**Background**

A brand that sells small drives to builders of packaging and assembly machines wants an AC servo motor under its own label, made under contract. Its customers bolt the motor to a machine plate or a gearhead. They have the drive, the cables and the mounting holes already.

The maker is a contract motor firm with presses, machining, moulding, winding and assembly. It buys from the usual suppliers of forgings, castings, extrusions, powder metal, sheet metal, rubber, electronics, magnets, bearings and finishing.

**Goals**

- 400 W: 1.27 N m continuous at 3000 rpm, 3.82 N m peak.
- The drive gives 220 V, 3.1 A continuous and 9.3 A peak.
- Shaft loads of 180 N radial at the key's middle and 90 N axial, either way.
- The encoder can be replaced without taking out the rotor.
- 20,000 a year, at a works cost near 55 USD with encoder and receptacles.

**Constraints**

- Flange 60 mm square, pilot 50 h7 and 3 mm high, four holes for M5 on a 70 mm circle. The M5 cap screws go in from behind.
- Shaft 14 h6, ending 30 mm from the mounting face, with a 5 x 5 x 16 key centred 17.3 mm from that face and an M5 end thread.
- Cable plugs with M21 x 1 couplings: four poles for power and earth, fifteen for signals. A mated plug with its cable bend needs 55 mm in front of the receptacle.
- The drive reads a 5 V incremental encoder with 2500 lines, index and U, V, W tracks.
- Plugs included, nothing stands more than 155 mm behind the mounting face. The body stays within the 60 mm square, except on the cable side, where 70 mm from the axis is free.
- Mass up to 2.0 kg.
- Air up to 40 °C, on a dark-painted aluminium plate of 250 x 250 x 6 mm. Insulation class F (155 °C).
- IP65 with plugs fitted. Gearhead oil may stand against the shaft exit.
- No holding brake.

---

## What the brief asks of the inside

At 3.1 A the motor must give 0.41 N m per ampere with hot magnets, and the same at 9.3 A, where the iron begins to saturate. The 180 N acts 17.3 mm in front of the mounting face. Heat has to leave through a 60 mm body and its flange. All positions below are measured back from the mounting face.

## Torque from a 60 mm square

1. **Eight poles, twelve tooth coils.** A four-pole motor has about twice the flux per pole, so the yoke would grow from 2.75 to about 5.5 mm and the slot would shrink from 7.9 to about 5.1 mm deep. With twelve slots its end turns would also overlap and be longer.

2. **A one-piece stator sheet, needle-wound.** Separate teeth could be wound fuller, but they add twelve joints to every stator and make a round bore harder to hold. The cost aim decides for the whole sheet. The price is a 1.5 mm lane in each slot for the needle, closed afterwards by a folded wedge.

3. **Iron sized by flux.** The stack is 92 sheets of 0.5 mm M400-50A, 46 mm long, with a 33 mm bore. About 0.33 mWb per tooth through 4.5 x 46 x 0.97 mm² is 1.64 T. Half of it in the yoke is 1.34 T.

4. **Winding.** Each coil has 44 turns of 0.5 mm wire, four coils in series per phase. The estimate is 0.48 N m/A cold; magnets at 90 °C lose about 8%, so 0.48 x 0.92 x 3.1 = 1.37 N m. Peak is estimated at 3.9 N m, which leaves the stack length open. Back EMF is 29 V per 1000 rpm, or 87 V at full speed, well below 220 V.

5. **Rotor in two rows.** Sixteen N42UH magnets sit on a 26 mm core, in rows 7.5° apart. Twelve slots and eight poles cog every 15°, so the half-step cancels the main part. An aramid band holds the magnets. It leaves 0.35 mm of running gap inside the 0.5 mm magnetic gap.

## A sealed body that leaves the mounting screws free

6. **An extruded housing between two castings.** A bare stack clamped between end castings would be cheaper, but its 91 sheet joints would all have to be sealed for IP65. A one-piece die-cast body needs draft: 1° over 83.5 mm is 1.5 mm, against a wall of 2 mm. So the housing is 6063-T6, sawn and bored. The flange, rear housing and end cover are A380 die castings on spigots with O-rings.

7. **Relieved corners.** Reliefs of 10 x 10 mm let the M5 heads sit on the flange with 0.5 mm to the walls. The four M3 x 90 tie screws therefore run beside the corners. They enter from the front, with heads 1.8 mm below the mounting face.

8. **A bonded shrink fit for the stator.** Between each tie hole and the stator seat only 0.93 mm of housing is left. A dry fit would have to cover 0.11 mm of size spread plus about 0.055 mm of extra aluminium growth when hot. At its tightest that is about 0.3% strain, past yield. Instead the stack drops into the housing at 130 °C on class F epoxy, which fills the gap and cures there. Cooling by 110 K then gives every stack about 56 x 11.5e-6 x 110 = 0.07 mm of grip.

## Shaft loads and the oil side

9. **Bearings.** A 6202 is centred at 14 mm and a 6001 at 96 mm. The 180 N gives 180 x 113.3 / 82 = 249 N in front and 69 N at the rear. With 90 N of thrust and 130 N of preload added, the 6202 carries an equivalent load of 0.56 x 249 + 1.7 x 220 = 513 N, against a rating of about 7.6 kN, or 18,000 h at 3000 rpm. Bending at the front bearing is 5.6 N m, or 17 MPa in the 15 mm seat. The notch of the circlip groove beside it may triple that to about 50 MPa, against a fatigue limit above 200 MPa, so C45 needs no hardening for strength.

10. **Thrust.** Shoulders and two circlips hold the front bearing both ways. The rear one floats against a wave washer, which preloads both.

11. **Seal.** A two-lip seal runs on a ground 14.9 mm track, its sprung lip facing the gearhead. The track moves at 2.3 m/s and is drawn unhardened. Seal makers ask for about 45 HRC, so it must be induction-hardened.

## Encoder and plugs within 155 mm

12. **Encoder outside the rear bearing, under its own cover.** It comes off with the cover, its plug and a few screws, and the rotor stays in. A flat on the shaft stub sets it to the magnets. A flat spring plate stops its body turning, and slots in the plate trim the zero by at least 3° each way.

13. **Right-angle receptacles facing the flange.** Facing rearward, their mouths would lie at 142 mm and the plugs would end near 197 mm. Pointing straight out, the 55 mm for the plug alone would pass the 70 mm limit. Facing forward, the mouths are at 78.7 mm and the plugs fit beside the housing. The 25 mm bases need a wide pad, so the rear housing's two corners on that side are filled.

14. **Leads.** The coil ends wrap round 24 pins and are soldered to a ring-shaped four-layer board, which makes the star. A header on it reaches into a window in the bearing wall, so the rear housing comes off without unsoldering. Three phase leads make one bend from its plug into the port. The earth lead has its own screw in the rear housing. Fifteen wires run over the encoder to its plug. Silicone sleeves line both ports.

## Making at 20,000 a year

- Flange, rear housing, cover: die-cast with draft, then turned on joint faces and seats. The rear housing needs one slide for the ports.
- Housing: stator seat and both registers bored in one chucking, so they share an axis.
- Sheets: progressive dies with interlocking pegs. Turning one half core over makes the second magnet row, so one rotor shape serves both.
- Insulators: moulded in PPS-GF40, which stands class F heat and soldering.
- Shaft: turned, milled, then ground between centres; induction hardening of the seal track must be added before grinding.
- Connection board: FR4, etched, laminated, drilled and plated.
- Balance rings and encoder spring: stamped. Tie screws: headed and rolled, since no standard M3 is this long.
- Bought: bearings, seals, magnets, encoder, receptacles, slot film, header and plug, small screws.

## Assembly and service

1. Stack the stator, add liners and insulators, wind, wedge, solder the board, test and impregnate.
2. Bond the stator into the warm housing, guided by a pin in its keyway.
3. Press the first balance ring and both half cores on the shaft, bond the magnets and press on the second ring. Band and balance the rotor, then press on the rear bearing.
4. Fit the front bearing in the flange, then the rotor, circlip and seal.
5. Guide the rotor into the stator on a fixture, because the magnets pull sideways.
6. Fit the rear housing and the tie screws.
7. Connect power and earth, then fit the encoder and signal receptacle.
8. Hold the rotor with direct current, trim the zero and close the cover. Two notches let a screwdriver lift it again.

## Check against the brief

- Continuous torque: 1.37 N m estimated for 1.27, with magnets at 90 °C. Beside a 113 °C encoder 110 °C is likelier, which leaves 1.34 N m; seal, bearing and iron drag must still be worked out and taken off, then the motor tested.
- Peak torque: 3.9 N m estimated for 3.82, with magnets at 90 °C. Near 110 °C they lose another 2% or so, which uses up the margin. The stack must grow, for which 18 mm of length is free; then to be tested.
- Shaft loads: 180 N radial and 90 N outward met by the sums in 9. Inward stays open: warm preload is estimated at 35 to 100 N, so a 90 N inward push can shift the shaft by the circlips' 0.2 mm plus bearing play. A stronger wave washer must keep more than 90 N when warm.
- Encoder exchange: met; the zero must be trimmed again.
- Flange, shaft, plug and encoder interfaces: met as drawn, with pilot 50 h7 x 3 and four 5.5 mm holes on 70 mm; shaft 14 h6 to 30 mm, key centred at 17.3 mm, M5; M21 x 1 with 4 and 15 pins; 2500 lines, index and UVW.
- Length: met, 137 mm. Cable side: met, 62.4 mm from the axis. Elsewhere the body stays within 60 mm.
- Mass: met on an estimate of 1.7 kg against 2.0 kg.
- Heat: winding estimated at 132 to 140 °C against 155 °C, encoder at 113 °C against its 120 °C rating; to be tested. A bright mounting plate would add about 12 K and call for about 7% less continuous torque.
- IP65: to be tested.
- Oil at the shaft exit: not met until the track is hardened. The lip's temperature must be worked out too, as NBR stands about 100 °C.
- Brake: none, as asked; the shaft turns freely without power.
- Cost: not shown; parts and labour must be priced against 55 USD. The one-piece stator sheet and shared rotor sheet serve it.
- Weak spots: the 0.93 mm webs beside the tie holes, and a stator fit that depends on the epoxy and its hot cure. The webs' stress and the bond's hot strength must be worked out before release.

design.py (build123d, millimetres) builds the pieces and their assembly, and ends with product, the parts list, where each made piece names the folder of its shop programs. Its other words: bodies: what moves as one, the first standing still; joins: how the copies of a body hold; joints: a tree, each at 0 in the pose drawn; flexible: thin and springy; cables: drawn only; order: each copy with the way it comes from, and how far; show: about six seconds of the product at work; stands: false if it is held, hung or bolted down; mounted: what a wall, door or bench holds; in_place: wound, tied or threaded where it sits; yearly: how many are made in a year; spec: the ratings, loads, sizes and flows of such a product; drives: what moves each axis; tools: tool points with their payload; tolerances: datums, sizes and fits that matter, by piece. Part 1 of 2:

FILE: design.py
"""AC servo motor, 400 W, 220 V, 1.27 N m, 3000 rpm, 60 mm frame, with two right-angle receptacles.

Pieces on the motor's axis are built along z, from the shaft end toward the cover; their -x side carries the receptacles.
"""
from functools import cache
from math import atan2, cos, degrees, hypot, radians, sin, sqrt, tan

from build123d import *


# Frame
FRAME = 60
HALF = FRAME / 2
RELIEF_AT = 20  # walls of the four corner reliefs, from the centre lines
RELIEF_R, EDGE_R = 4, 2
FLANGE_T, SEAM_Z, COVER_Z = 6.5, 90, 130.5  # the three joint faces, behind the mounting face
HOUSING_L, REAR_L = SEAM_Z - FLANGE_T, COVER_Z - SEAM_Z
STOCK = 0.5  # on die-cast faces that are machined
CAST_R, ROOT_R = 0.8, 0.6  # inside corners of the castings, and the roots of their spigots, posts and ribs
LEAD = 0.4  # lead-in chamfers
TIE_AT, TIE_L, TIE_HOLE = (26, 16.2), 90, 3.4
TIE_SEAT_D = 6
TIE_SEAT_Z, TIE_THREAD, TIE_ROLLED = 4.8, 6.5, 12
DOWEL_AT, DOWEL_D, DOWEL_L, DOWEL_OUT, DOWEL_HOLE, DOWEL_ROOM = TIE_AT[::-1], 3, 8, 3.5, 3.1, 0.5  # an ISO 8752 spring pin clocks each casting to the housing

# Spigots and their O-rings
SPIGOT_L, SPIGOT_PLAY = 4, 0.02
FRONT_REGISTER, COVER_REGISTER = 55, 54
CORD, GROOVE_W, GROOVE_DEPTH, GROOVE_AT = 1, 1.3, 0.8, 1.4

# Front flange: 60 mm servo interface, pilot 50 h7, four holes for M5 on a 70 circle
FLANGE_CORNER_D, FLANGE_DRAFT = 81, 2
PILOT_D, PILOT_H, BOLT_CIRCLE, BOLT_HOLE = 50, 3, 70, 5.5
POCKET_ID, POCKET_OD, POCKET_FLOOR, POCKET_DRAFT, RIB_W = 36, 47, 3.5, 4, 2
SEAL_D, SEAL_W, SEAL_Z = 32, 5, 2  # the lip seal's width and depth
WEB_D, BOSS_D, BOSS_END, FRONT_HOLLOW_D = 29.5, 41.4, 22.5, 50.4

# Bearings (bore, outside, width, inner ring's shoulder) and what locates them
FRONT_BEARING, FRONT_BEARING_Z = (15, 35, 11, 21.4), 8.5  # 6202-2RS C3
REAR_BEARING, REAR_BEARING_Z = (12, 28, 8, 17.1), 92  # 6001-2RS C3
FRONT_BEARING_END, REAR_BEARING_END = FRONT_BEARING_Z + FRONT_BEARING[2], REAR_BEARING_Z + REAR_BEARING[2]
BORE_CLIP_D, BORE_CLIP_T, BORE_CLIP_SLOT = 37, 1.5, 1.6  # DIN 472, 35 x 1.5
SHAFT_CLIP_D, SHAFT_CLIP_T, SHAFT_CLIP_SLOT = 14.3, 1, 1.1  # DIN 471, 15 x 1
WAVE_ROOM, WAVE_PRESS, WAVE_T, WAVE_OD, WAVE_ID = 1.5, 0.2, 0.45, 27.4, 21
FRONT_PLAY, FLOAT_PLAY = 0.01, 0.02  # H6 for the front outer ring, G6 for the rear one, which floats

# Stator: twelve slots, 92 laminations
SLOTS, SHEET_T, SHEETS = 12, 0.5, 92
SLOT_PITCH = 360 / SLOTS
STATOR_D, STATOR_BORE, STATOR_SHRINK, STACK_Z = 56, 33, 0.02, 31
STACK_L = SHEETS * SHEET_T
STACK_END = STACK_Z + STACK_L
TOOTH_W, SLOT_MOUTH, SLOT_TOP, SLOT_R = 4.5, 2, 17.4, 0.6
TOOTH_ROOT, FLOOR_R = 24.5, 3  # each half of a slot's floor is square to its tooth
STATOR_PIN_D, STATOR_PIN_L, STATOR_PIN_Z = 2, 3, 65  # under the rating plate; it guides the stack by a keyway behind one tooth
STATOR_PIN_HOLE = STATOR_PIN_D - 0.01  # reamed under size, so that every m6 pin is tight
STATOR_KEYWAY_W, STATOR_KEYWAY_FLOOR = STATOR_PIN_D + 0.1, HALF - STATOR_PIN_L - 0.1
LOCK_D, LOCK_H, LOCK_PRESS, STATOR_LOCKS, STATOR_LOCK_R = 1.5, 0.25, 0.02, 6, 26.2  # in the yoke, behind every second tooth
EXTRUDED_BORE = 54

# Winding and its insulation, class F, with 2.5 of creepage to the iron
LINER_T, LINER_OVER = 0.25, 2.5
NEEDLE_LANE = 1.5  # between the two coils of a slot; a wedge fills it after winding
WEDGE_W, WEDGE_BRIM, WEDGE_TIP, WEDGE_OVER = NEEDLE_LANE - 0.1, 3.7, TOOTH_ROOT + 0.45, 4.5
TURNS, WIRE_D, COIL_FROM, COIL_TO = 44, 0.5, 18.2, TOOTH_ROOT - LINER_T
SADDLE_R, SADDLE_CORE = 1, (COIL_TO - COIL_FROM, 2.3, 2.3)
SADDLE_H = LINER_OVER + SADDLE_R
INSULATOR_ID, INSULATOR_DRAFT, OUTER_WALL_T, OUTER_WALL_H, INNER_WALL_H, COIL_STOP_W = 33.2, 0.6, 1.3, 8.5, 7, 3
INSULATOR_R, POST_ID, STANDOFF_W, CLOCK_LUG_L = 0.3, 29.8, 1, 2
TERMINAL_R, TERMINAL_ANGLE, TERMINAL_D, TERMINAL_L, TERMINAL_DEPTH, TERMINAL_PRESS = 16.2, SLOT_PITCH / 4, 0.8, 8, 3, 0.04
WRAPS = 3

# Connection board and the keyed header for U, V and W
BOARD_OD, BOARD_ID, BOARD_T, BOARD_H = 49, 29.6, 1.6, 9.5
BOARD_Z = STACK_END + BOARD_H
TERMINAL_HOLE, BOARD_NOTCH_W, BOARD_NOTCH_R = 1.1, 1.2, 16.2
PHASE_R, PHASE_ANGLE, PHASE_PITCH, PHASE_PIN_D, PHASE_HOLE = 20.7, 135, 4.2, 1, 1.3
POWER_HEADER, POWER_PLUG, POWER_PLUG_IN = (5.4, 13.4, 13), (4, 12, 13), 7
PHASE_PIN_L, PHASE_PIN_BELOW, CONTACT_D, CONTACT_L, CONTACT_Z, CONTACT_CRIMP = 13.5, 2.3, 2.4, 10.5, 0.5, 3

# Rotor: eight poles in two staggered rows
POLES, STAGGER, AIR_GAP = 8, 7.5, 0.5
CORE_D, CORE_BORE, CORE_PRESS, CORE_RIB_W, CORE_RIB_H = 26, 16, 0.04, 0.8, 0.6
ROTOR_LOCKS, ROTOR_LOCK_R = 4, 10.5
TAB_W, TAB_H, CORE_KEYWAY_W, CORE_KEYWAY_DEPTH = 2.9, 0.7, 3, 0.8
ROTOR_D, ROW_L, ROW_SHEETS = STATOR_BORE - 2 * AIR_GAP, STACK_L / 2, SHEETS // 2
MAGNET_L, MAGNET_EDGE, MAGNET_PLAY, MAGNET_GLUE, BAND_T = ROW_L - 0.2, 1.4, 0.1, 0.03, 0.15
RING_D, RING_T, RING_HOLE, RING_HOLE_R = 31, 1.5, 2.5, 11.8

# Shaft: 14 h6 with a DIN 6885 key and an M5 centre hole
SHAFT_D, SHAFT_OUT, SHAFT_CHAMFER = 14, 30, 0.8
NECK_D, SHOULDER_Z, NECK_END = 14.8, -5.5, -3.5
TRACK_D, SEAT_CONE_L = 14.9, 0.8  # 15 h11 for the lip seal, so that the bearing passes over it freely
KEY_W, KEY_L, KEY_Z, KEYWAY_DEPTH, KEY_ANGLE = 5, 16, -17.3, 3, -10
KEYWAY_W, KEYWAY_L = KEY_W - 0.03, KEY_L + 0.2  # P9, so that the key stays in
NOSE_THREAD, NOSE_DRILL = 15, 18
COLLAR_D, WAIST_D, TAIL_D, SEAT_PRESS = 19.5, 14.3, 11, 0.005  # k5 under both inner rings
COLLAR_END, CORE_SEAT_END = STACK_Z - RING_T, STACK_END + RING_T + 1
CORE_KEYWAY = (STACK_Z + 0.2, CORE_SEAT_END + 0.5)  # centres of its round ends
STUB_D, STUB_PLAY, STUB_Z, STUB_END, STUB_THREAD, STUB_DRILL = 8, 0.02, 106, 117, 8.5, 11
STUB_FLAT, STUB_FLAT_L = 3.5, 9  # in line with the core's keyway, so that the encoder is clocked to the magnets

# Rear housing, measured from its seam
REAR_DRAFT, FILL_SLOPE, FILL_BLEND = 0.8, 6.5, 1  # the filled corners rise over this length at both ends
REAR_WALL, REAR_FLOOR, REAR_HUB_END, REAR_HUB_D, REAR_HOLE = 8, 11.5, 14, 33, 18
REAR_BOSS_Z, REAR_HOLLOW_D, ROOM_D, ROOM_DRAFT = 1.5, 52, 53.2, 1.8
REGISTER_L, PAD_RIB_X, PAD_RIB_W = 5, -22.4, 13.6
POST_R, POST_D, POST_END, POST_ANGLES = 21.5, 7, 17, (60, 240)
EARTH_ANGLE = 90
WINDOW_PLAY, WINDOW_R, WINDOW_DRAFT = 0.4, 1.4, 5  # round the power header
SOCKET_Z, SOCKET_Y = 20.5, 15  # the receptacles' centres
PORT_D, PORT_DRAFT, BASE_THREAD = 14.8, 3, 5.3
GROMMET_D, GROMMET_BORE, GROMMET_L, GROMMET_IN = 14.5, 12.5, 12, 4  # lines each port; its end is pushed into the elbow
SAVER_AT, SAVER_D, SAVER_DEPTH = (10.5, 21), 3.6, 11  # blind cores in the thick corners, under the receptacles and the joint faces
CORED_DEPTH, SEAM_CORED = 7, 12  # of the holes that are tapped, and of the other cores in the seam

# End cover
COVER_T, COVER_DRAFT, CROWN_D, CROWN_END, CROWN_R = 3.5, 2.5, 52, 6.5, 1
COVER_HOLLOW_D, COVER_WALL = 48.8, 2.5
PRY_R, PRY_W, PRY_H, PRY_ANGLE = 28.4, 5, 1, 45  # notches for a screwdriver in two opposite corner reliefs
COVER_SCREW_AT, COVER_SCREW_L, COVER_SINK_D, COVER_THREAD = (25.5, 15.5), 10, 6.8, 7.5

# Encoder and its spring plate
ENCODER_D, ENCODER_H, ENCODER_FOOT, FOOT_D, ENCODER_SCREW_R, ENCODER_THREAD = 35, 15.7, 1, 5.6, 13, 5
HUB_D, HUB_L, HUB_BORE_L, HUB_SEAT = 11, 19, 12, 14
DISC_D, DISC_T, DISC_Z = 30, 0.8, 14.8
SPRING_T, SPRING_ID, SPRING_HUB_D, BRACE_W, LINK_AT, LINK_W, SPRING_R = 0.2, 13, 18, 3, 12, 0.8, 0.5
EAR_NECK, EAR_L, EAR_W, EAR_SLOT_W, EAR_SLOT_L = 5, 6.8, 9, 3.3, 2.4
SPRING_Z = SEAM_Z + POST_END
ENCODER_Z = SPRING_Z + SPRING_T
ENCODER_BOARD_Z = ENCODER_Z + ENCODER_H
HEADER_R, HEADER_ANGLE, HEADER_PITCH, HEADER, PLUG = 11.5, 225, 1.25, (5.2, 13.2, 3.5), (3.8, 11.6, 4)

# Receptacles: 25 mm square base, M21 x 1 coupling thread; measured from the base's centre
BASE, BASE_T, BASE_R, BASE_PITCH, BASE_HOLE, BASE_SCREW_L = 25, 3.5, 1.5, 20.5, 2.8, 8
BARREL_D, BARREL_Z, BARREL_L, SCOOP_D, SCOOP_Y = 22, 20.8, 16, 5.6, 10.75
PIN_HOLE_D, PIN_HOLE_X, FLASH_W, FLASH_H = 1.8, -11.5, 0.8, 0.15
SHELL_L, NOSE_D, NOSE_L, COUPLING_D, COUPLING_L, SHELL_NECK_D = 15.8, 19.4, 3.5, 21, 8, 20.4
RED_BORE, RED_CORD, RED_SEAT = 18.3, 2.4, 2.05
SHELL_BORE, SLEEVE_OD, SLEEVE_ID = 18, 17.2, 15.2
RUNOUT_W, RUNOUT_DEPTH, SHELL_KEY_W, SHELL_KEY_ANGLE = 0.6, 0.3, 0.8, 130
ELBOW_BORE, SHELL_TAIL_D, SHELL_TAIL_L, BASE_RING, BASE_CORD = 14.4, 16.4, 2.5, 17, 1.5
SLEEVE_DEPTH, INSERT_T, PIN_SETBACK, CUP_L = 9, 5.8, 1.4, 3
POWER_PIN_D, POWER_PIN_R, SIGNAL_PIN_D, SIGNAL_RINGS = 1.6, 4.6, 0.9, ((5.4, 10), (2.4, 5))

# Leads and their bend radii
POWER_LEAD_D, POWER_LEAD_R, SIGNAL_LEAD_D, SIGNAL_LEAD_R = 1.9, 5.8, 0.7, 2.4

# Labels
FILM_T, PLATE_L, PLATE_W, PLATE_R, PLATE_Z, WARNING_D = 0.15, 40.5, 25.5, 1.5, 48.5, 21

# Limits on the drawn sizes
STACK_LIMITS, CORE_LIMITS = (-0.04, 0.04), (-0.03, 0.025)  # the stator's rim and the rotor's bore, as stamped
PRELOAD_LIMIT = 0.05  # each way, on the four lengths that set the wave washer's room

# Standard fasteners
WASHER_T, SUNK_HEAD_D, SOCKET_DEPTH = 0.5, 6.72, 0.55
CAP_HEADS = {2.5: (4.5, 2), 3: (5.5, 2.5), 4: (7, 3)}  # ISO 4762: head and key
TAP_DRILL = {2.5: 2.05, 3: 2.5, 4: 3.3, 5: 4.2}
PITCH = {2.5: 0.45, 3: 0.5, 4: 0.7, 5: 0.8}
FOOT = (Align.CENTER, Align.CENTER, Align.MIN)


def polar(r, angle):
    return r * cos(radians(angle)), r * sin(radians(angle))


def turned_by(point, angle):
    return polar(hypot(*point[:2]), degrees(atan2(point[1], point[0])) + angle) + tuple(point[2:])


def four(point):
    return [turned_by(point, 90 * k) for k in range(4)]


def slope(angle):
    return tan(radians(angle))


def outline(points, plane=Plane.XY):
    """A closed sketch through corners (a, b) or (a, b, radius)."""
    with BuildSketch(plane) as sketch:
        Polygon(*[p[:2] for p in points], align=None)
        for a, b, radius in (p for p in points if len(p) == 3):
            fillet(sketch.vertices().sort_by_distance((a, b, 0))[0], radius)
    face = sketch.sketch.face()
    return face if face.normal_at().dot(plane.z_dir) > 0 else -face


def half_section(points):
    """Corners (r, z) of what is revolved about z."""
    return outline(points, Plane.XZ)


def drill_point(d):
    return d / 2 / slope(70)


def tapped_hole(size, thread, drilled):
    """Corners of a blind tapped hole that runs from z = 0 along +z."""
    core = TAP_DRILL[size]
    return [(0, 0), (size / 2, 0), (size / 2, thread), (core / 2, thread), (core / 2, drilled), (0, drilled + drill_point(core))]


def drill_depth(size, thread):
    return thread + 2 * PITCH[size]


@cache
def tap(size, thread):
    with BuildPart() as hole:
        revolve(half_section(tapped_hole(size, thread, drill_depth(size, thread))), Axis.Z)
    return hole.part


def blind_hole(d, depth):
    with BuildPart() as hole:
        revolve(half_section([(0, 0), (d / 2, 0), (d / 2, depth), (0, depth + drill_point(d))]), Axis.Z)
    return hole.part


def frame_corners(inset=0.0, filled=False):
    """The frame's section: a square with four relieved corners, or with the two on the receptacle side filled."""
    side, wall = HALF - inset, RELIEF_AT - inset
    relief = [(side, wall, EDGE_R - inset), (wall, wall, RELIEF_R + inset), (wall, side, EDGE_R - inset)]
    corners = [turned_by(p, 90 * k) for k in range(4) for p in relief]
    return corners[:3] + [(-HALF, side, EDGE_R - inset), (-HALF, -side, EDGE_R - inset)] + corners[9:] if filled else corners


def spigot(register, root, way):
    """Corners of a spigot with its O-ring groove, from the joint face at z = root to its tip."""
    r, floor = (register - SPIGOT_PLAY) / 2, register / 2 - GROOVE_DEPTH
    steps = [(r, 0), (r, GROOVE_AT), (floor, GROOVE_AT), (floor, GROOVE_AT + GROOVE_W), (r, GROOVE_AT + GROOVE_W), (r, SPIGOT_L - LEAD), (r - LEAD, SPIGOT_L)]
    return [(a, root + way * b) for a, b in steps]


TIES, COVER_SCREWS = tuple(four(TIE_AT)), tuple(four(COVER_SCREW_AT))
BOLTS = four(polar(BOLT_CIRCLE / 2, 45))
POSTS, EARTH = [polar(POST_R, a) for a in POST_ANGLES], polar(POST_R, EARTH_ANGLE)
BASE_HOLES = four((BASE_PITCH / 2, BASE_PITCH / 2))
SOCKET_PLANES = [Plane((-HALF, y, SOCKET_Z), x_dir=(0, 0, 1), z_dir=(-1, 0, 0)) for y in (SOCKET_Y, -SOCKET_Y)]
TERMINALS = [polar(TERMINAL_R, k * SLOT_PITCH + way * TERMINAL_ANGLE) for k in range(SLOTS) for way in (-1, 1)]
PHASE_WAYS = [(0, k * PHASE_PITCH) for k in (-1, 0, 1)]
PHASES = [turned_by((PHASE_R, y), PHASE_ANGLE) for _, y in PHASE_WAYS]
FACING = 180  # the receptacles' side
STATOR_LOCK_AT = [polar(STATOR_LOCK_R, SLOT_PITCH + k * 360 / STATOR_LOCKS) for k in range(STATOR_LOCKS)]
ROTOR_LOCK_AT = [polar(ROTOR_LOCK_R, (k + 0.5) * 360 / ROTOR_LOCKS) for k in range(ROTOR_LOCKS)]
RING_HOLES = [polar(RING_HOLE_R, k * 360 / POLES) for k in range(POLES)]


# ---- Castings and housing

FLANGE_PARTING = FLANGE_T + STOCK
FRONT_BORE_R = (FRONT_BEARING[1] + FRONT_PLAY) / 2
FLANGE_BORE = [(SEAL_D / 2 + LEAD, -PILOT_H), (SEAL_D / 2, LEAD - PILOT_H), (SEAL_D / 2, SEAL_Z + SEAL_W), (WEB_D / 2, SEAL_Z + SEAL_W), (WEB_D / 2, FRONT_BEARING_Z),
               (FRONT_BORE_R, FRONT_BEARING_Z), (FRONT_BORE_R, FRONT_BEARING_END), (BORE_CLIP_D / 2, FRONT_BEARING_END), (BORE_CLIP_D / 2, FRONT_BEARING_END + BORE_CLIP_SLOT),
               (FRONT_BORE_R, FRONT_BEARING_END + BORE_CLIP_SLOT), (FRONT_BORE_R, BOSS_END - LEAD), (FRONT_BORE_R + LEAD, BOSS_END)]


def pilot_pocket(front):
    """One of the four pockets between the ribs in the pilot."""
    with BuildPart() as pocket:
        for z in (front, POCKET_FLOOR):
            lean = (z - front) * slope(POCKET_DRAFT)
            apex = (RIB_W / 2 + lean) * sqrt(2)
            with BuildSketch(Plane.XY.offset(z)) as sector:
                Circle(POCKET_OD / 2 - lean)
                Circle(POCKET_ID / 2 + lean, mode=Mode.SUBTRACT)
                Polygon((apex, 0), (apex + HALF, -HALF), (apex + HALF, HALF), align=None, mode=Mode.INTERSECT)
                fillet(sector.vertices(), 2 * CAST_R - lean)
        loft(ruled=True)
        fillet(pocket.faces().sort_by(Axis.Z)[-1].edges(), CAST_R)
    return pocket.part


@cache
def front_flange_casting():
    front, tip, end = -PILOT_H - STOCK, FLANGE_T + SPIGOT_L + STOCK, BOSS_END + STOCK
    pilot, ring, seal, seat, web = PILOT_D / 2 + STOCK, FRONT_REGISTER / 2 + STOCK, SEAL_D / 2 - 0.3, FRONT_BEARING[1] / 2 - 0.3, WEB_D / 2 - STOCK
    with BuildPart() as casting:
        with BuildSketch(Plane.XY.offset(FLANGE_PARTING).reverse()):
            Rectangle(FRAME, FRAME)
            Circle(FLANGE_CORNER_D / 2, mode=Mode.INTERSECT)
        extrude(amount=FLANGE_T + 2 * STOCK, taper=FLANGE_DRAFT)
        # pilot in front, spigot and bearing boss behind
        revolve(half_section([(0, front), (pilot, front), (pilot + 0.2, -STOCK, ROOT_R), (pilot + 1, -STOCK), (ring + 1, FLANGE_PARTING), (ring + 0.2, FLANGE_PARTING, ROOT_R), (ring, tip), (FRONT_HOLLOW_D / 2, tip),
                              (FRONT_HOLLOW_D / 2 - 0.4, FLANGE_PARTING, CAST_R), (BOSS_D / 2 + 0.5, FLANGE_PARTING, CAST_R), (BOSS_D / 2, end), (0, end)]), Axis.Z)
        # cored bore
        revolve(half_section([(0, front), (seal, front), (seal - 0.55, SEAL_Z + SEAL_W - STOCK), (web, FLANGE_PARTING), (web + 0.3, FRONT_BEARING_Z + STOCK), (seat - 0.65, FRONT_BEARING_Z + STOCK, CAST_R),
                              (seat, end), (0, end)]), Axis.Z, mode=Mode.SUBTRACT)
        with PolarLocations(0, 4):
            add(pilot_pocket(front), mode=Mode.SUBTRACT)
        # ribs between boss and spigot
        with BuildSketch(Plane.XY.offset(FLANGE_PARTING)):
            with PolarLocations((BOSS_D + FRONT_HOLLOW_D) / 4, 4):
                Rectangle(5.5, RIB_W + 0.6)
        extrude(amount=SPIGOT_L - 1, taper=POCKET_DRAFT + 1)
        fillet(casting.edges(Select.NEW), ROOT_R)
    return casting.part


def make_front_flange():
    out, tip = FLANGE_CORNER_D / 2 + 1, FLANGE_T + SPIGOT_L
    with BuildPart() as flange:
        add(front_flange_casting())
        # turned: mounting face and pilot, joint face and spigot, then the bore
        revolve(half_section([(0, -PILOT_H - 1), (out, -PILOT_H - 1), (out, 0), (PILOT_D / 2, 0), (PILOT_D / 2, LEAD - PILOT_H), (PILOT_D / 2 - LEAD, -PILOT_H), (0, -PILOT_H)]), Axis.Z, mode=Mode.SUBTRACT)
        revolve(half_section([(out, FLANGE_T), *spigot(FRONT_REGISTER, FLANGE_T, 1), (FRONT_HOLLOW_D / 2 - 1, tip), (FRONT_HOLLOW_D / 2 - 1, BOSS_END), (0, BOSS_END), (0, BOSS_END + 1), (out, BOSS_END + 1)]), Axis.Z, mode=Mode.SUBTRACT)
        revolve(half_section([(0, -PILOT_H), *FLANGE_BORE, (0, BOSS_END)]), Axis.Z, mode=Mode.SUBTRACT)
        with Locations(*BOLTS):
            Cylinder(BOLT_HOLE / 2, FLANGE_T, align=FOOT, mode=Mode.SUBTRACT)
        with Locations(*TIES):
            Cylinder(TIE_HOLE / 2, FLANGE_T, align=FOOT, mode=Mode.SUBTRACT)
            Cylinder(TIE_SEAT_D / 2, TIE_SEAT_Z, align=FOOT, mode=Mode.SUBTRACT)
        with Locations(Location((*DOWEL_AT, FLANGE_T), (180, 0, 0))):
            add(blind_hole(DOWEL_HOLE, DOWEL_OUT + DOWEL_ROOM), mode=Mode.SUBTRACT)
    return flange.part


HOUSING_BORE = [(FRONT_REGISTER / 2 + LEAD, 0), (FRONT_REGISTER / 2, 2 * LEAD), (FRONT_REGISTER / 2, STACK_Z - FLANGE_T), (STATOR_D / 2, STACK_Z - FLANGE_T), (STATOR_D / 2, HOUSING_L - 2 * LEAD), (STATOR_D / 2 + LEAD, HOUSING_L)]


def make_housing():
    with BuildPart() as housing:
        extrude(outline(frame_corners()), HOUSING_L)
        # stator seat with its shoulder, and the ways for the tie screws
        revolve(half_section([(0, 0), *HOUSING_BORE, (0, HOUSING_L)]), Axis.Z, mode=Mode.SUBTRACT)
        with Locations(*TIES):
            Cylinder(TIE_HOLE / 2, HOUSING_L, align=FOOT, mode=Mode.SUBTRACT)
        # holes for the pins that clock both castings and the stator
        with Locations(DOWEL_AT, Location((*DOWEL_AT, HOUSING_L), (180, 0, 0))):
            add(blind_hole(DOWEL_D, DOWEL_L - DOWEL_OUT), mode=Mode.SUBTRACT)
        with BuildSketch(Plane.YZ):
            with Locations((0, STATOR_PIN_Z - FLANGE_T)):
                Circle(STATOR_PIN_HOLE / 2)
        extrude(amount=-HALF, mode=Mode.SUBTRACT)
    return housing.part


REAR_PARTING = REAR_L + STOCK
REAR_SEAT_D = REAR_BEARING[1] + FLOAT_PLAY
REAR_SEAT_END = REAR_BEARING_END + WAVE_ROOM - SEAM_Z
REAR_BORE = [(REAR_SEAT_D / 2 + LEAD, REAR_BOSS_Z), (REAR_SEAT_D / 2, REAR_BOSS_Z + LEAD), (REAR_SEAT_D / 2, REAR_SEAT_END)]
COVER_SEAT = [(COVER_REGISTER / 2 + LEAD, REAR_L), (COVER_REGISTER / 2, REAR_L - 2 * LEAD), (COVER_REGISTER / 2, REAR_L - REGISTER_L)]


@cache
def rear_housing_skin():
    """The drafted body with the receptacle side's corners full. That side is formed by a slide and stays square."""
    inset = (REAR_PARTING + STOCK) * slope(REAR_DRAFT)
    with BuildPart() as skin:
        loft([outline(frame_corners(inset, True), Plane.XY.offset(-STOCK)), outline(frame_corners(0, True), Plane.XY.offset(REAR_PARTING))], ruled=True)
    return skin.part


def corner_facets(z, way):
    """What runs the two filled corners out into the reliefs, toward the face at z."""
    near, far = (HALF + RELIEF_AT - 0.8) / sqrt(2), FRAME / sqrt(2)
    wedge = [(near - 0.1, z - way), (near, z), (far, z + way * FILL_SLOPE), (far, z - way)]
    with BuildPart() as facets:
        for angle in (135, 225):
            extrude(outline(wedge, Plane.XZ.rotated((0, 0, angle))), RELIEF_AT, both=True)
    return facets.part


@cache
def rear_housing_room():
    """The encoder's room, as the core forms it."""
    floor = ROOM_D / 2 - (REAR_PARTING - REAR_FLOOR) * slope(ROOM_DRAFT)
    with BuildPart() as room:
        revolve(half_section([(0, REAR_SEAT_END - STOCK), (REAR_HOLE / 2, REAR_SEAT_END - STOCK), (REAR_HOLE / 2 + 0.3, REAR_HUB_END), (REAR_HUB_D / 2 - 0.3, REAR_HUB_END), (REAR_HUB_D / 2, REAR_FLOOR, CAST_R),
                              (floor, REAR_FLOOR, CAST_R), (ROOM_D / 2, REAR_PARTING), (0, REAR_PARTING)]), Axis.Z)
        # cored posts for the encoder spring and the earth screw, each tied to the wall
        for angle in (*POST_ANGLES, EARTH_ANGLE):
            with BuildSketch(Plane.XY.offset(POST_END).reverse()):
                with Locations(polar(POST_R + POST_D / 2, -angle)):
                    SlotCenterToCenter(POST_D, POST_D, rotation=-angle)
            extrude(amount=POST_END - REAR_FLOOR + 0.5, taper=-3, mode=Mode.SUBTRACT)
            fillet(room.edges(Select.NEW), ROOT_R)
            with Locations((*polar(POST_R, angle), REAR_WALL + 1.5)):
                Cone(TAP_DRILL[3] / 2 - 0.25, TAP_DRILL[3] / 2 - 0.05, POST_END - REAR_WALL - 1.5, align=FOOT)
        # rib that takes the receptacles' inner screws
        with BuildSketch(Plane.XY.offset(REAR_L - REGISTER_L - 1).reverse()):
            with Locations((PAD_RIB_X - 4, 0)):
                RectangleRounded(8, PAD_RIB_W, 1.5)
        extrude(amount=REAR_L - REGISTER_L - REAR_FLOOR, taper=-ROOM_DRAFT, mode=Mode.SUBTRACT)
        fillet(room.edges(Select.NEW), ROOT_R)
        # window for the power header
        with BuildSketch(Plane.XY.offset(REAR_WALL)):
            with PolarLocations(PHASE_R, 1, PHASE_ANGLE):
                RectangleRounded(POWER_HEADER[0] + 2 * WINDOW_PLAY, POWER_HEADER[1] + 2 * WINDOW_PLAY, WINDOW_R)
        extrude(amount=REAR_FLOOR + CAST_R - REAR_WALL, taper=-WINDOW_DRAFT)
    return room.part


@cache
def rear_housing_ports():
    """The two cable ports and the cores beside them, as the slide forms them."""
    depth = HALF - SOCKET_Y + 3
    with BuildPart() as ports:
        for plane in SOCKET_PLANES:
            with Locations(plane.reverse()):
                Cone(PORT_D / 2, PORT_D / 2 - depth * slope(PORT_DRAFT), depth, align=FOOT)
        with Locations(Plane((-HALF, 0, SOCKET_Z), x_dir=(0, 0, 1), z_dir=(1, 0, 0))):
            with GridLocations(2 * SAVER_AT[0], 2 * SAVER_AT[1], 2, 2):
                Cone(SAVER_D / 2, SAVER_D / 2 - SAVER_DEPTH * slope(PORT_DRAFT), SAVER_DEPTH, align=FOOT)
    return ports.part


@cache
def corner_cores(leads, savers, depth, z, way):
    """A lead for each tapped hole of an end face, and blind cores in its thick corners."""
    with BuildPart() as cores:
        with Locations(*[Plane((*p, z), z_dir=(0, 0, way)) for p in leads]):
            Cone(TAP_DRILL[3] / 2 + 0.1, TAP_DRILL[3] / 2 - 0.02, CORED_DEPTH, align=FOOT)
        with Locations(*[Plane((*p, z), z_dir=(0, 0, way)) for p in savers]):
            Cone(SAVER_D / 2, SAVER_D / 2 - depth * slope(PORT_DRAFT), depth, align=FOOT)
    return cores.part


def seam_cores():
    with BuildPart() as cores:
        add(corner_cores(TIES, tuple(four(DOWEL_AT)[1:]), SEAM_CORED, -STOCK - ROOT_R, 1))
        with Locations((*DOWEL_AT, -STOCK - ROOT_R)):
            Cone(DOWEL_HOLE / 2 - 0.15, DOWEL_HOLE / 2 - 0.4, SEAM_CORED, align=FOOT)
    return cores.part


def cover_face_cores():
    return corner_cores(COVER_SCREWS, tuple(four(COVER_SCREW_AT[::-1])), CORED_DEPTH, REAR_PARTING, -1)


@cache
def rear_housing_casting():
    tip, boss, ring, seat = -SPIGOT_L - STOCK, REAR_BOSS_Z - STOCK, STATOR_D / 2 + STOCK, REAR_BEARING[1] / 2 - 0.3
    with BuildPart() as casting:
        add(rear_housing_skin())
        add([corner_facets(0, 1), corner_facets(REAR_L, -1)], mode=Mode.SUBTRACT)
        fillet(casting.edges().filter_by(lambda e: e.bounding_box().max.Z > FILL_SLOPE / 2 and e.bounding_box().max.Z < FILL_SLOPE), FILL_BLEND)
        # spigot, bearing wall and bearing boss
        revolve(half_section([(0, tip), (ring, tip), (ring + 0.2, -STOCK, ROOT_R), (ring + 0.82, -STOCK), (ring + 0.82, 0), (0, 0)]), Axis.Z)
        revolve(half_section([(0, tip), (REAR_HOLLOW_D / 2, tip), (REAR_HOLLOW_D / 2 - 0.6, REAR_WALL, 0.4), (REAR_HUB_D / 2 + 0.3, REAR_WALL, 0.4), (REAR_HUB_D / 2, boss), (seat, boss),
                              (seat - 0.55, REAR_SEAT_END - STOCK, CAST_R), (0, REAR_SEAT_END - STOCK)]), Axis.Z, mode=Mode.SUBTRACT)
        add([rear_housing_room(), rear_housing_ports(), seam_cores(), cover_face_cores()], mode=Mode.SUBTRACT)
    return casting.part


def make_rear_housing():
    out = FRAME
    with BuildPart() as rear:
        add(rear_housing_casting())
        # turned: seam, spigot and bearing seat, then the cover's face and register
        revolve(half_section([(out, 0), *spigot(STATOR_D, 0, -1), (REAR_HUB_D / 2 + 2, -SPIGOT_L), (REAR_HUB_D / 2 + 2, REAR_BOSS_Z), *REAR_BORE, (0, REAR_SEAT_END), (0, -SPIGOT_L - 1), (out, -SPIGOT_L - 1)]), Axis.Z, mode=Mode.SUBTRACT)
        revolve(half_section([(out, REAR_L), *COVER_SEAT, (0, REAR_L - REGISTER_L), (0, REAR_L + 1), (out, REAR_L + 1)]), Axis.Z, mode=Mode.SUBTRACT)
        # tapped holes and the spring pin's hole
        with Locations(*TIES):
            add(tap(3, TIE_THREAD), mode=Mode.SUBTRACT)
        with Locations(*[Location((*p, REAR_L), (180, 0, 0)) for p in COVER_SCREWS]):
            add(tap(3, COVER_THREAD), mode=Mode.SUBTRACT)
        with Locations(*[plane.location * Location(p, (180, 0, 0)) for plane in SOCKET_PLANES for p in BASE_HOLES]):
            add(tap(2.5, BASE_THREAD), mode=Mode.SUBTRACT)
        with Locations(*POSTS, EARTH):
            Cylinder(3 / 2, POST_END, align=FOOT, mode=Mode.SUBTRACT)
        with Locations(DOWEL_AT):
            add(blind_hole(DOWEL_HOLE, DOWEL_OUT + DOWEL_ROOM), mode=Mode.SUBTRACT)
    return rear.part


def pry_notches():
    with BuildPart() as notches:
        with BuildSketch(Plane.XY.offset(PRY_H)):
            with PolarLocations(PRY_R + PRY_W / 2, 2, PRY_ANGLE):
                RectangleRounded(PRY_W, PRY_W, 1)
        extrude(amount=-STOCK - PRY_H, taper=-COVER_DRAFT)
    return notches.part


@cache
def end_cover_casting():
    tip, ring, inside = -SPIGOT_L - STOCK, COVER_REGISTER / 2 + STOCK, CROWN_END - COVER_WALL
    sink = (COVER_SINK_D - TIE_HOLE) / 2
    with BuildPart() as casting:
        extrude(outline(frame_corners(), Plane.XY.offset(-STOCK)), COVER_T + STOCK, taper=COVER_DRAFT)
        revolve(half_section([(0, tip), (ring, tip), (ring + 0.2, -STOCK, ROOT_R), (ring + 1, -STOCK), (ring + 1, COVER_T), (CROWN_D / 2 + 0.3, COVER_T, ROOT_R), (CROWN_D / 2 - 0.2, CROWN_END, CROWN_R), (0, CROWN_END)]), Axis.Z)
        # hollow inside, pry notches and cored countersinks
        add(pry_notches(), mode=Mode.SUBTRACT)
        revolve(half_section([(0, tip), (COVER_HOLLOW_D / 2, tip), (COVER_HOLLOW_D / 2 - 0.55, inside, 1.5), (0, inside)]), Axis.Z, mode=Mode.SUBTRACT)
        with Locations(*[(*p, -STOCK) for p in COVER_SCREWS]):
            Cone(TIE_HOLE / 2 - 0.15, TIE_HOLE / 2, COVER_T + STOCK - sink, align=FOOT, mode=Mode.SUBTRACT)
        with Locations(*[(*p, COVER_T - sink) for p in COVER_SCREWS]):
            Cone(TIE_HOLE / 2, COVER_SINK_D / 2, sink, align=FOOT, mode=Mode.SUBTRACT)
        # each countersink runs out through the crown's root
        with Locations(*[(*p, COVER_T) for p in COVER_SCREWS]):
            Cone(COVER_SINK_D / 2, COVER_SINK_D / 2 + ROOT_R * slope(COVER_DRAFT), ROOT_R, align=FOOT, mode=Mode.SUBTRACT)
    return casting.part


def make_end_cover():
    with BuildPart() as cover:
        add(end_cover_casting())
        revolve(half_section([(FRAME, 0), *spigot(COVER_REGISTER, 0, -1), (0, -SPIGOT_L), (0, -SPIGOT_L - 1), (FRAME, -SPIGOT_L - 1)]), Axis.Z, mode=Mode.SUBTRACT)
    return cover.part


# ---- Shaft and rotor

FRONT_SEAT_D, CORE_SEAT_D, REAR_JOURNAL_D, STUB_FIT_D = FRONT_BEARING[0] + SEAT_PRESS, CORE_BORE + CORE_PRESS, REAR_BEARING[0] + SEAT_PRESS, STUB_D - STUB_PLAY
# each step of the shaft: diameter, from, to, chamfer at the end that lies away from the collar
FRONT_STEPS = [(SHAFT_D, -SHAFT_OUT, SHOULDER_Z, SHAFT_CHAMFER), (NECK_D, SHOULDER_Z, NECK_END, 0.3), (TRACK_D, NECK_END, FRONT_BEARING_Z, 0.05), (FRONT_SEAT_D, FRONT_BEARING_Z, FRONT_BEARING_END, 0),
               (COLLAR_D, FRONT_BEARING_END, COLLAR_END, 0.3)]
REAR_STEPS = [(STUB_FIT_D, STUB_END, STUB_Z, LEAD), (TAIL_D, STUB_Z, REAR_BEARING_END + 1, 0.3), (REAR_JOURNAL_D, REAR_BEARING_END + 1, REAR_BEARING_Z, LEAD), (WAIST_D, REAR_BEARING_Z, CORE_SEAT_END, 0.1),
              (CORE_SEAT_D, CORE_SEAT_END, COLLAR_END, 0.25)]
SEAT_CONE = [(TRACK_D / 2, FRONT_BEARING_Z), (FRONT_SEAT_D / 2, FRONT_BEARING_Z + SEAT_CONE_L)]  # the track pilots the bearing, and this cone leads it onto its seat


def stepped(steps):
    """Corners (r, z) along steps, from the shaft's end inward."""
    corners = []
    for d, start, end, edge in steps:
        corners += [(d / 2 - edge, start), (d / 2, start + edge * (1 if end > start else -1))] if edge else [(d / 2, start)]
        corners.append((d / 2, end))
    return corners


def make_shaft():
    with BuildPart() as shaft:
        revolve(half_section([(0, -SHAFT_OUT), *stepped(FRONT_STEPS), *stepped(REAR_STEPS)[::-1], (0, STUB_END)]), Axis.Z)
        # the bearing's lead-in, the circlip groove and the tapped hole in each end
        revolve(half_section([*SEAT_CONE, (COLLAR_D / 2, FRONT_BEARING_Z)]), Axis.Z, mode=Mode.SUBTRACT)
        with BuildSketch(Plane.XY.offset(FRONT_BEARING_Z)):
            Circle(COLLAR_D / 2)
            Circle(SHAFT_CLIP_D / 2, mode=Mode.SUBTRACT)
        extrude(amount=-SHAFT_CLIP_SLOT, mode=Mode.SUBTRACT)
        revolve(half_section([(r, z - SHAFT_OUT) for r, z in tapped_hole(5, NOSE_THREAD, NOSE_DRILL)]), Axis.Z, mode=Mode.SUBTRACT)
        revolve(half_section([(r, STUB_END - z) for r, z in tapped_hole(4, STUB_THREAD, STUB_DRILL)]), Axis.Z, mode=Mode.SUBTRACT)
        for z, size, way in ((-SHAFT_OUT, 5, 1), (STUB_END, 4, -1)):
            revolve(half_section([(0, z), (size / 2 + 0.5, z), (0, z + way * (size / 2 + 0.5) / slope(30))]), Axis.Z, mode=Mode.SUBTRACT)
        with BuildSketch(Plane((KEYWAY_DEPTH - SHAFT_D / 2, 0, KEY_Z), x_dir=(0, 0, 1), z_dir=(-1, 0, 0))):
            SlotOverall(KEYWAY_L, KEYWAY_W)
        extrude(amount=KEY_W, mode=Mode.SUBTRACT)
        # keyway for the tabs of the rotor's sheets
        with BuildSketch(Plane((CORE_KEYWAY_DEPTH - CORE_BORE / 2, 0, sum(CORE_KEYWAY) / 2), x_dir=(0, 0, 1), z_dir=(-1, 0, 0))):
            SlotCenterToCenter(CORE_KEYWAY[1] - CORE_KEYWAY[0], CORE_KEYWAY_W)
        extrude(amount=CORE_KEYWAY_W, mode=Mode.SUBTRACT)
        with Locations((-STUB_FLAT, 0, STUB_END)):
            Box(STUB_D, STUB_D, STUB_FLAT_L, align=(Align.MAX, Align.CENTER, Align.MAX), mode=Mode.SUBTRACT)
    return shaft.part


def make_key():
    with BuildPart() as key:
        with BuildSketch():
            SlotOverall(KEY_L, KEY_W)
        extrude(amount=KEY_W)
        chamfer(key.faces().filter_by(Axis.Z).edges(), 0.25)
    return key.part


def rotor_sheet():
    """A disc with a rib between each two magnets. Its tab is half the stagger off a pole, so a stack that is turned over makes the second row."""
    with BuildSketch() as sheet:
        Circle(CORE_D / 2)
        with PolarLocations(CORE_D / 2, POLES, 180 / POLES - STAGGER / 2):
            RectangleRounded(2 * CORE_RIB_H, CORE_RIB_W, 0.25)
        Circle(CORE_BORE / 2, mode=Mode.SUBTRACT)
        with Locations((-CORE_BORE / 2, 0)):
            RectangleRounded(2 * TAB_H, TAB_W, 0.25)
    return sheet.sketch


def lamination(sheet, locks, last):
    """Half-sheared pegs lock each sheet into the next; the last of a stack has holes for them."""
    with BuildPart() as part:
        extrude(sheet, SHEET_T)
        with Locations(*locks):
            Cylinder(LOCK_D / 2, SHEET_T if last else LOCK_H, align=FOOT, mode=Mode.SUBTRACT)
        if not last:
            with Locations(*[(*p, SHEET_T) for p in locks]):
                Cylinder((LOCK_D + LOCK_PRESS) / 2, LOCK_H, align=FOOT)
    return part.part


def make_rotor_lamination():
    return lamination(rotor_sheet(), ROTOR_LOCK_AT, False)


def make_rotor_end_sheet():
    return lamination(rotor_sheet(), ROTOR_LOCK_AT, True)


def make_magnet():
    """Thickest in the middle, so that the flux is nearly a sine."""
    angle = 180 / POLES - degrees((CORE_RIB_W / 2 + MAGNET_PLAY) / (CORE_D / 2))
    inner, outer = CORE_D / 2 + MAGNET_GLUE, CORE_D / 2 + MAGNET_EDGE
    with BuildPart() as magnet:
        with BuildSketch():
            with BuildLine():
                ThreePointArc(polar(inner, -angle), (inner, 0), polar(inner, angle))
                Line(polar(inner, angle), polar(outer, angle))
                ThreePointArc(polar(outer, angle), (ROTOR_D / 2, 0), polar(outer, -angle))
                Line(polar(outer, -angle), polar(inner, -angle))
            make_face()
        extrude(amount=MAGNET_L)
    return magnet.part


def make_magnet_band():
    with BuildPart() as band:
        with BuildSketch():
            Circle(ROTOR_D / 2 + BAND_T)
            Circle(ROTOR_D / 2, mode=Mode.SUBTRACT)
        extrude(amount=STACK_L)
    return band.part


def make_balance_ring():
    with BuildPart() as ring:
        with BuildSketch():
            Circle(RING_D / 2)
            Circle(CORE_BORE / 2, mode=Mode.SUBTRACT)
            with Locations(*RING_HOLES):
                Circle(RING_HOLE / 2, mode=Mode.SUBTRACT)
        extrude(amount=RING_T)
    return ring.part


# ---- Stator

def slot_half_width(x, inset=0.0):
    """Across a slot that lies on +x, to the flank of its tooth."""
    return x * slope(SLOT_PITCH / 2) - (TOOTH_W / 2 + inset) / cos(radians(SLOT_PITCH / 2))


def slot_side(inset=0.0, mouth=SLOT_MOUTH):
    """One side of a slot, from its mouth to the root of its tooth."""
    top, root = SLOT_TOP + inset, turned_by((TOOTH_ROOT - inset, -TOOTH_W / 2 - inset), SLOT_PITCH / 2)
    return [(top, mouth / 2), (top, slot_half_width(top, inset), SLOT_R - inset), (*root, SLOT_R - inset)]


def floor_corner(inset=0.0):
    """Where the two halves of a slot's floor meet."""
    return (TOOTH_ROOT - inset) / cos(radians(SLOT_PITCH / 2)), 0, FLOOR_R - inset


def mirrored(corners, *middle):
    return [*corners, *middle, *[(p[0], -p[1], *p[2:]) for p in corners[::-1]]]


SLOT = mirrored([(POST_ID / 2 - 0.5, SLOT_MOUTH / 2), *slot_side()], floor_corner())
LINER_FOLDS = mirrored(slot_side(mouth=NEEDLE_LANE), floor_corner())
WEDGE_FOLDS = mirrored([(SLOT_TOP + 2 * LINER_T, WEDGE_BRIM / 2), (SLOT_TOP + 2 * LINER_T, WEDGE_W / 2, LINER_T), (WEDGE_TIP, WEDGE_W / 2, 2 * LINER_T)])
LINER_L, WEDGE_L = STACK_L + 2 * LINER_OVER, STACK_L + 2 * WEDGE_OVER

STATOR_KEYWAY = mirrored([(-STATOR_D / 2 - 1, STATOR_KEYWAY_W / 2), (-STATOR_KEYWAY_FLOOR, STATOR_KEYWAY_W / 2, 0.25)])


@cache
def slots():
    with BuildSketch() as sketch:
        with PolarLocations(0, SLOTS, SLOT_PITCH / 2):
            add(outline(SLOT))
    return sketch.sketch


def stator_sheet():
    with BuildSketch() as sheet:
        Circle((STATOR_D + STATOR_SHRINK) / 2)
        Circle(STATOR_BORE / 2, mode=Mode.SUBTRACT)
        add([slots(), outline(STATOR_KEYWAY)], mode=Mode.SUBTRACT)
    return sheet.sketch


def make_stator_lamination():
    return lamination(stator_sheet(), STATOR_LOCK_AT, False)


def make_stator_end_sheet():
    return lamination(stator_sheet(), STATOR_LOCK_AT, True)


def make_slot_liner():
    """Folded film. Its lips reach past the iron to the needle's lane; its ends stand out beside the saddles, and so locate both insulators."""
    with BuildPart() as liner:
        extrude(outline(LINER_FOLDS + mirrored(slot_side(LINER_T, NEEDLE_LANE), floor_corner(LINER_T))[::-1]), LINER_L)
    return liner.part


def make_slot_wedge():
    """Folded film: its brims lap the liner's lips and shut the slot's mouth, and its fold parts the two phases."""
    lip, side = SLOT_TOP + LINER_T, WEDGE_W / 2 - LINER_T
    inside = mirrored([(lip, WEDGE_BRIM / 2), (lip, side, 2 * LINER_T), (WEDGE_TIP - LINER_T, side, LINER_T)])
    with BuildPart() as wedge:
        extrude(outline(WEDGE_FOLDS + inside[::-1]), WEDGE_L)
    return wedge.part


def twelve_sides(beyond):
    """The slots' floors, or an outline so far beyond them."""
    with BuildSketch() as sketch:
        RegularPolygon(TOOTH_ROOT + beyond, SLOTS, major_radius=False, rotation=SLOT_PITCH / 2)
        fillet(sketch.vertices(), FLOOR_R + beyond)
    return sketch.sketch


def saddle_cores():
    with BuildPart() as cores:
        with BuildSketch():
            with PolarLocations((COIL_FROM + COIL_TO) / 2, SLOTS):
                SlotOverall(*SADDLE_CORE[:2])
        extrude(amount=SADDLE_CORE[2], taper=2)
        fillet(cores.edges().group_by(Axis.Z)[-1], 2 * INSULATOR_R)
    return cores.part


def insulator(flange_bore):
    with BuildPart() as part:
        # the sheets' own outline, as high as the liners
        with BuildSketch():
            add(twelve_sides(OUTER_WALL_T))
            Circle(INSULATOR_ID / 2, mode=Mode.SUBTRACT)
            add(slots(), mode=Mode.SUBTRACT)
        extrude(amount=LINER_OVER)
        # outer wall and a flange on each tooth tip keep the coil ends in
        with BuildSketch(Plane.XY.offset(LINER_OVER)):
            add(twelve_sides(OUTER_WALL_T))
        extrude(amount=OUTER_WALL_H - LINER_OVER, taper=INSULATOR_DRAFT)
        with BuildSketch(Plane.XY.offset(LINER_OVER)):
            add(twelve_sides(0))
        extrude(amount=OUTER_WALL_H - LINER_OVER, taper=-INSULATOR_DRAFT, mode=Mode.SUBTRACT)
        with BuildSketch(Plane.XY.offset(LINER_OVER)) as flanges:
            RegularPolygon(SLOT_TOP, SLOTS, major_radius=False)
            with PolarLocations(COIL_FROM, SLOTS):
                Rectangle(COIL_FROM - STATOR_BORE / 2, COIL_STOP_W, align=(Align.MAX, Align.CENTER))
            fillet(flanges.vertices().sort_by_distance((0, 0, 0))[:2 * SLOTS], INSULATOR_R)
            Circle(flange_bore / 2, mode=Mode.SUBTRACT)
            with PolarLocations(SLOT_TOP, SLOTS, SLOT_PITCH / 2):
                Rectangle(SLOT_TOP / 2, SLOT_MOUTH, mode=Mode.SUBTRACT)
        extrude(amount=INNER_WALL_H - LINER_OVER, taper=INSULATOR_DRAFT)
        # a rounded saddle on each tooth, cored from below
        with BuildSketch(Plane.YZ.offset(SLOT_TOP - 0.4), mode=Mode.PRIVATE) as crown:
            with Locations((0, LINER_OVER)):
                SlotOverall(TOOTH_W, 2 * SADDLE_R)
        with PolarLocations(0, SLOTS):
            add(extrude(crown.sketch, TOOTH_ROOT - SLOT_TOP + 0.8, mode=Mode.PRIVATE))
        fillet(part.edges().filter_by_position(Axis.Z, LINER_OVER + SADDLE_R / 4, SADDLE_H + SADDLE_R / 4).filter_by(lambda e: e.length < TOOTH_W), INSULATOR_R)
        add(saddle_cores(), mode=Mode.SUBTRACT)
    return part.part


def make_end_insulator():
    return insulator(INSULATOR_ID)


def make_terminal_insulator():
    """Its flanges are thickened to posts, which take the terminal pins and carry the board."""
    with BuildPart() as part:
        add(insulator(POST_ID))
        with Locations(*[(*p, INNER_WALL_H - TERMINAL_DEPTH) for p in TERMINALS]):
            Cylinder((TERMINAL_D - TERMINAL_PRESS) / 2, TERMINAL_DEPTH, align=FOOT, mode=Mode.SUBTRACT)
        with BuildSketch(Plane.XY.offset(INNER_WALL_H)):
            with PolarLocations(POST_ID / 2 + 0.1, SLOTS):
                Rectangle(COIL_FROM - POST_ID / 2 - 0.5, STANDOFF_W + 0.1, align=(Align.MIN, Align.CENTER))
        extrude(amount=BOARD_H - INNER_WALL_H, taper=INSULATOR_DRAFT)
        # the board's key stands higher than the pins, so that it enters first
        with BuildSketch(Plane.XY.offset(BOARD_H)):
            with Locations((BOARD_NOTCH_R - BOARD_NOTCH_W / 2, 0)):
                Circle(STANDOFF_W / 2)
        extrude(amount=TERMINAL_L - TERMINAL_DEPTH + INNER_WALL_H - BOARD_H + 0.5, taper=INSULATOR_DRAFT)
        # lug for the stack's keyway
        with Locations((-STATOR_D / 2 + 0.15, 0)):
            Box(STATOR_D / 2 - TOOTH_ROOT - 1, STATOR_PIN_D, OUTER_WALL_T, align=(Align.MIN, Align.CENTER, Align.MIN))
            Box(STATOR_D / 2 - STATOR_KEYWAY_FLOOR - 0.3, STATOR_PIN_D, CLOCK_LUG_L, align=(Align.MIN, Align.CENTER, Align.MAX))
    return part.part


def make_solder_pin(d, length):
    with BuildPart() as pin:
        Cylinder(d / 2, length, align=FOOT)
        chamfer(pin.edges().filter_by(GeomType.CIRCLE), 0.3)
    return pin.part


def make_coil():
    """Needle-wound on the tooth that lies on +x, each end wrapped round a terminal pin; the turns are drawn as their envelope"""
    inner, length, corner = TOOTH_W / 2 + LINER_T, STACK_L + 2 * SADDLE_H, INSULATOR_R
    wrap_z, wrap_r = STACK_L + INNER_WALL_H + 0.2, TERMINAL_D / 2 + 0.01

    def turn(x, build):
        with BuildSketch(Plane.YZ.offset(x), mode=Mode.PRIVATE) as sketch:
            with Locations((0, STACK_L / 2)):
                RectangleRounded(2 * (inner + build), length + 2 * build, SADDLE_R + build)
        return sketch.sketch.face()

    with BuildPart() as coil:
        loft([turn(x, x * slope(SLOT_PITCH / 2) - NEEDLE_LANE / 2 / cos(radians(SLOT_PITCH / 2)) - inner) for x in (COIL_FROM, COIL_TO)], ruled=True)
        loft([turn(COIL_FROM, corner), turn(COIL_FROM + corner, 0), turn(COIL_TO - corner, 0), turn(COIL_TO, corner)], ruled=True, mode=Mode.SUBTRACT)
        for x, y in TERMINALS[:2]:
            start, end = Vector(x + wrap_r, y, wrap_z + 0.6 * WIRE_D), Vector(COIL_TO - WIRE_D, y, STACK_L + SADDLE_H + 2.7)
            with Locations(Plane(start, z_dir=end - start)):
                Cylinder(WIRE_D / 2, (end - start).length, align=FOOT)
            with Locations((x, y, wrap_z)):
                Cylinder(wrap_r + WIRE_D, WRAPS * WIRE_D, align=FOOT)
                Cylinder(wrap_r, WRAPS * WIRE_D, align=FOOT, mode=Mode.SUBTRACT)
    return coil.part


def connection_board_blank():
    with BuildSketch() as blank:
        Circle(BOARD_OD / 2)
        Circle(BOARD_ID / 2, mode=Mode.SUBTRACT)
        SlotCenterPoint((BOARD_ID / 2, 0), (BOARD_NOTCH_R - BOARD_NOTCH_W / 2, 0), BOARD_NOTCH_W, mode=Mode.SUBTRACT)
    return blank.sketch


def make_connection_board():
    with BuildPart() as board:
        with BuildSketch():
            add(connection_board_blank())
            with Locations(*TERMINALS):
                Circle(TERMINAL_HOLE / 2, mode=Mode.SUBTRACT)
            with Locations(*PHASES):
                Circle(PHASE_HOLE / 2, mode=Mode.SUBTRACT)
        extrude(amount=BOARD_T)
    return board.part


def power_plug_outline():
    """Two bevelled corners key it."""
    with BuildSketch() as sketch:
        Rectangle(*POWER_PLUG[:2])
        chamfer(sketch.vertices().group_by(Axis.X)[-1], 1)
    return sketch.sketch


def make_power_header():
    floor = POWER_HEADER[2] - POWER_PLUG_IN
    with BuildPart() as header:
        with BuildSketch():
            RectangleRounded(*POWER_HEADER[:2], 0.8)
        extrude(amount=POWER_HEADER[2])
        chamfer(header.faces().sort_by(Axis.Z)[-1].edges(), 0.3)
        with BuildSketch(Plane.XY.offset(floor)):
            add(power_plug_outline())
        extrude(amount=POWER_PLUG_IN, mode=Mode.SUBTRACT)
        with Locations(*PHASE_WAYS):
            Cylinder(PHASE_PIN_D / 2, floor, align=FOOT, mode=Mode.SUBTRACT)
    return header.part


def make_power_plug():
    with BuildPart() as plug:
        extrude(power_plug_outline(), POWER_PLUG[2])
        chamfer(plug.faces().sort_by(Axis.Z)[0].edges(), LEAD)
        with Locations(*PHASE_WAYS):
            Cylinder(PHASE_HOLE / 2, CONTACT_Z, align=FOOT, mode=Mode.SUBTRACT)
        with Locations(*[(*p, CONTACT_Z) for p in PHASE_WAYS]):
            Cylinder(CONTACT_D / 2, POWER_PLUG[2], align=FOOT, mode=Mode.SUBTRACT)
    return plug.part


def make_plug_contact():
    """A socket for the header's pin, and a barrel that is crimped on the lead."""
    socket, barrel, r = PHASE_PIN_D / 2, POWER_LEAD_D / 2, CONTACT_D / 2
    with BuildPart() as contact:
        revolve(half_section([(socket + 0.3, 0), (r, 0), (r, CONTACT_L), (barrel, CONTACT_L), (barrel, CONTACT_L - CONTACT_CRIMP), (0, CONTACT_L - CONTACT_CRIMP), (0, POWER_PLUG_IN - 1),
                              (socket, POWER_PLUG_IN - 1), (socket, 0.3)]), Axis.Z)
    return contact.part


# ---- Bearings, rings and seals

def raceway(bore, outside):
    """Radius of the balls' circle, and of a ball."""
    return (bore + outside) / 4, 0.15 * (outside - bore)


def make_inner_ring(bore, outside, width, shoulder):
    r, (circle, ball) = bore / 2, raceway(bore, outside)
    with BuildPart() as ring:
        revolve(half_section([(r, 0, 0.4), (shoulder / 2, 0), (shoulder / 2, width), (r, width, 0.4)]), Axis.Z)
        with Locations((0, 0, width / 2)):
            Torus(circle, ball + 0.02, mode=Mode.SUBTRACT)
    return ring.part


def make_outer_ring(bore, outside, width, shoulder):
    """With both seals; its row of balls is drawn as a ring"""
    r, lip, (circle, ball) = outside / 2, shoulder / 2 + 0.05, raceway(bore, outside)
    land = 2 * circle - shoulder / 2
    face = [(r, 0, 0.4), (land, 0), (land, 0.3), (lip, 0.3), (lip, 0.9), (land, 0.9)]
    with BuildPart() as ring:
        revolve(half_section(face + [(p[0], width - p[1], *p[2:]) for p in face[::-1]]), Axis.Z)
        with Locations((0, 0, width / 2)):
            Torus(circle, ball)
    return ring.part


def make_circlip(seat, thick, back, lug):
    """Seated on the diameter seat; back and lug are its radial widths, negative for a clip in a bore."""
    r = seat / 2
    lug_angle = degrees(0.75 * abs(lug) / (r + lug / 2))
    seated, free = (r, 0), (r + 0.75 * back, -back / 4)
    (outer, outer_x), (inner, inner_x) = (free, seated) if back > 0 else (seated, free)
    with BuildPart() as clip:
        with BuildSketch():
            with Locations((outer_x, 0)):
                Circle(outer)
            with Locations((inner_x, 0)):
                Circle(inner, mode=Mode.SUBTRACT)
            with PolarLocations(r + lug / 2, 2, -lug_angle, 4 * lug_angle):
                RectangleRounded(abs(lug) - 0.4, 0.9 * abs(lug), 0.8)
                Circle(abs(lug) / 4.5, mode=Mode.SUBTRACT)
            Polygon((0, 0), polar(2 * r, -lug_angle / 2), polar(2 * r, lug_angle / 2), align=None, mode=Mode.SUBTRACT)
        extrude(amount=thick)
    return clip.part


def make_wave_washer():
    """Three waves, 2.2 high when free and 130 N at its nominal height, to preload both bearings; drawn a little into the bearing and the floor of its seat"""
    rise = (WAVE_ROOM + WAVE_PRESS - WAVE_T) / 2
    with BuildPart() as washer:
        for start in (0, 180):
            rims = [Edge.make_spline([(*polar(d / 2, a), (WAVE_ROOM - WAVE_T) / 2 + rise * cos(radians(3 * a))) for a in range(start, start + 181, 5)]) for d in (WAVE_ID, WAVE_OD)]
            add(Solid.extrude(Face.make_surface_from_curves(*rims), (0, 0, WAVE_T)))
    return washer.part


def make_lip_seal():
    """The sprung lip faces outward, against water and gear oil; grease is packed between it and the second lip. Lips and rim are drawn a little into shaft and bore."""
    lip, rim = TRACK_D / 2 - 0.15, SEAL_D / 2 + 0.1
    lips = [(lip + 2.2, 0.8), (lip + 0.8, 0.8), (lip, 1.6), (lip + 0.9, SEAL_W - 1.5), (lip + 0.05, SEAL_W - 0.5), (lip + 0.05, SEAL_W - 0.2), (lip + 1, SEAL_W)]
    with BuildPart() as seal:
        revolve(half_section([*lips, (rim - 0.5, SEAL_W), (rim, SEAL_W - 0.5), (rim, 0.5), (rim - 0.5, 0), (rim - 1.8, 0), (rim - 1.8, SEAL_W - 1.5), (lip + 2.2, SEAL_W - 1.5)]), Axis.Z)
    return seal.part


def make_o_ring(bore, cord):
    with BuildPart() as ring:
        Torus((bore + cord) / 2, cord / 2)
    return ring.part


def make_grommet():
    with BuildPart() as grommet:
        with BuildSketch():
            Circle(GROMMET_D / 2)
            Circle(GROMMET_BORE / 2, mode=Mode.SUBTRACT)
        extrude(amount=GROMMET_L)
    return grommet.part


# ---- Encoder

SPRING_HOLES = [(0, ENCODER_SCREW_R), (0, -ENCODER_SCREW_R)]
SPRING_HOLE_D = 2.7
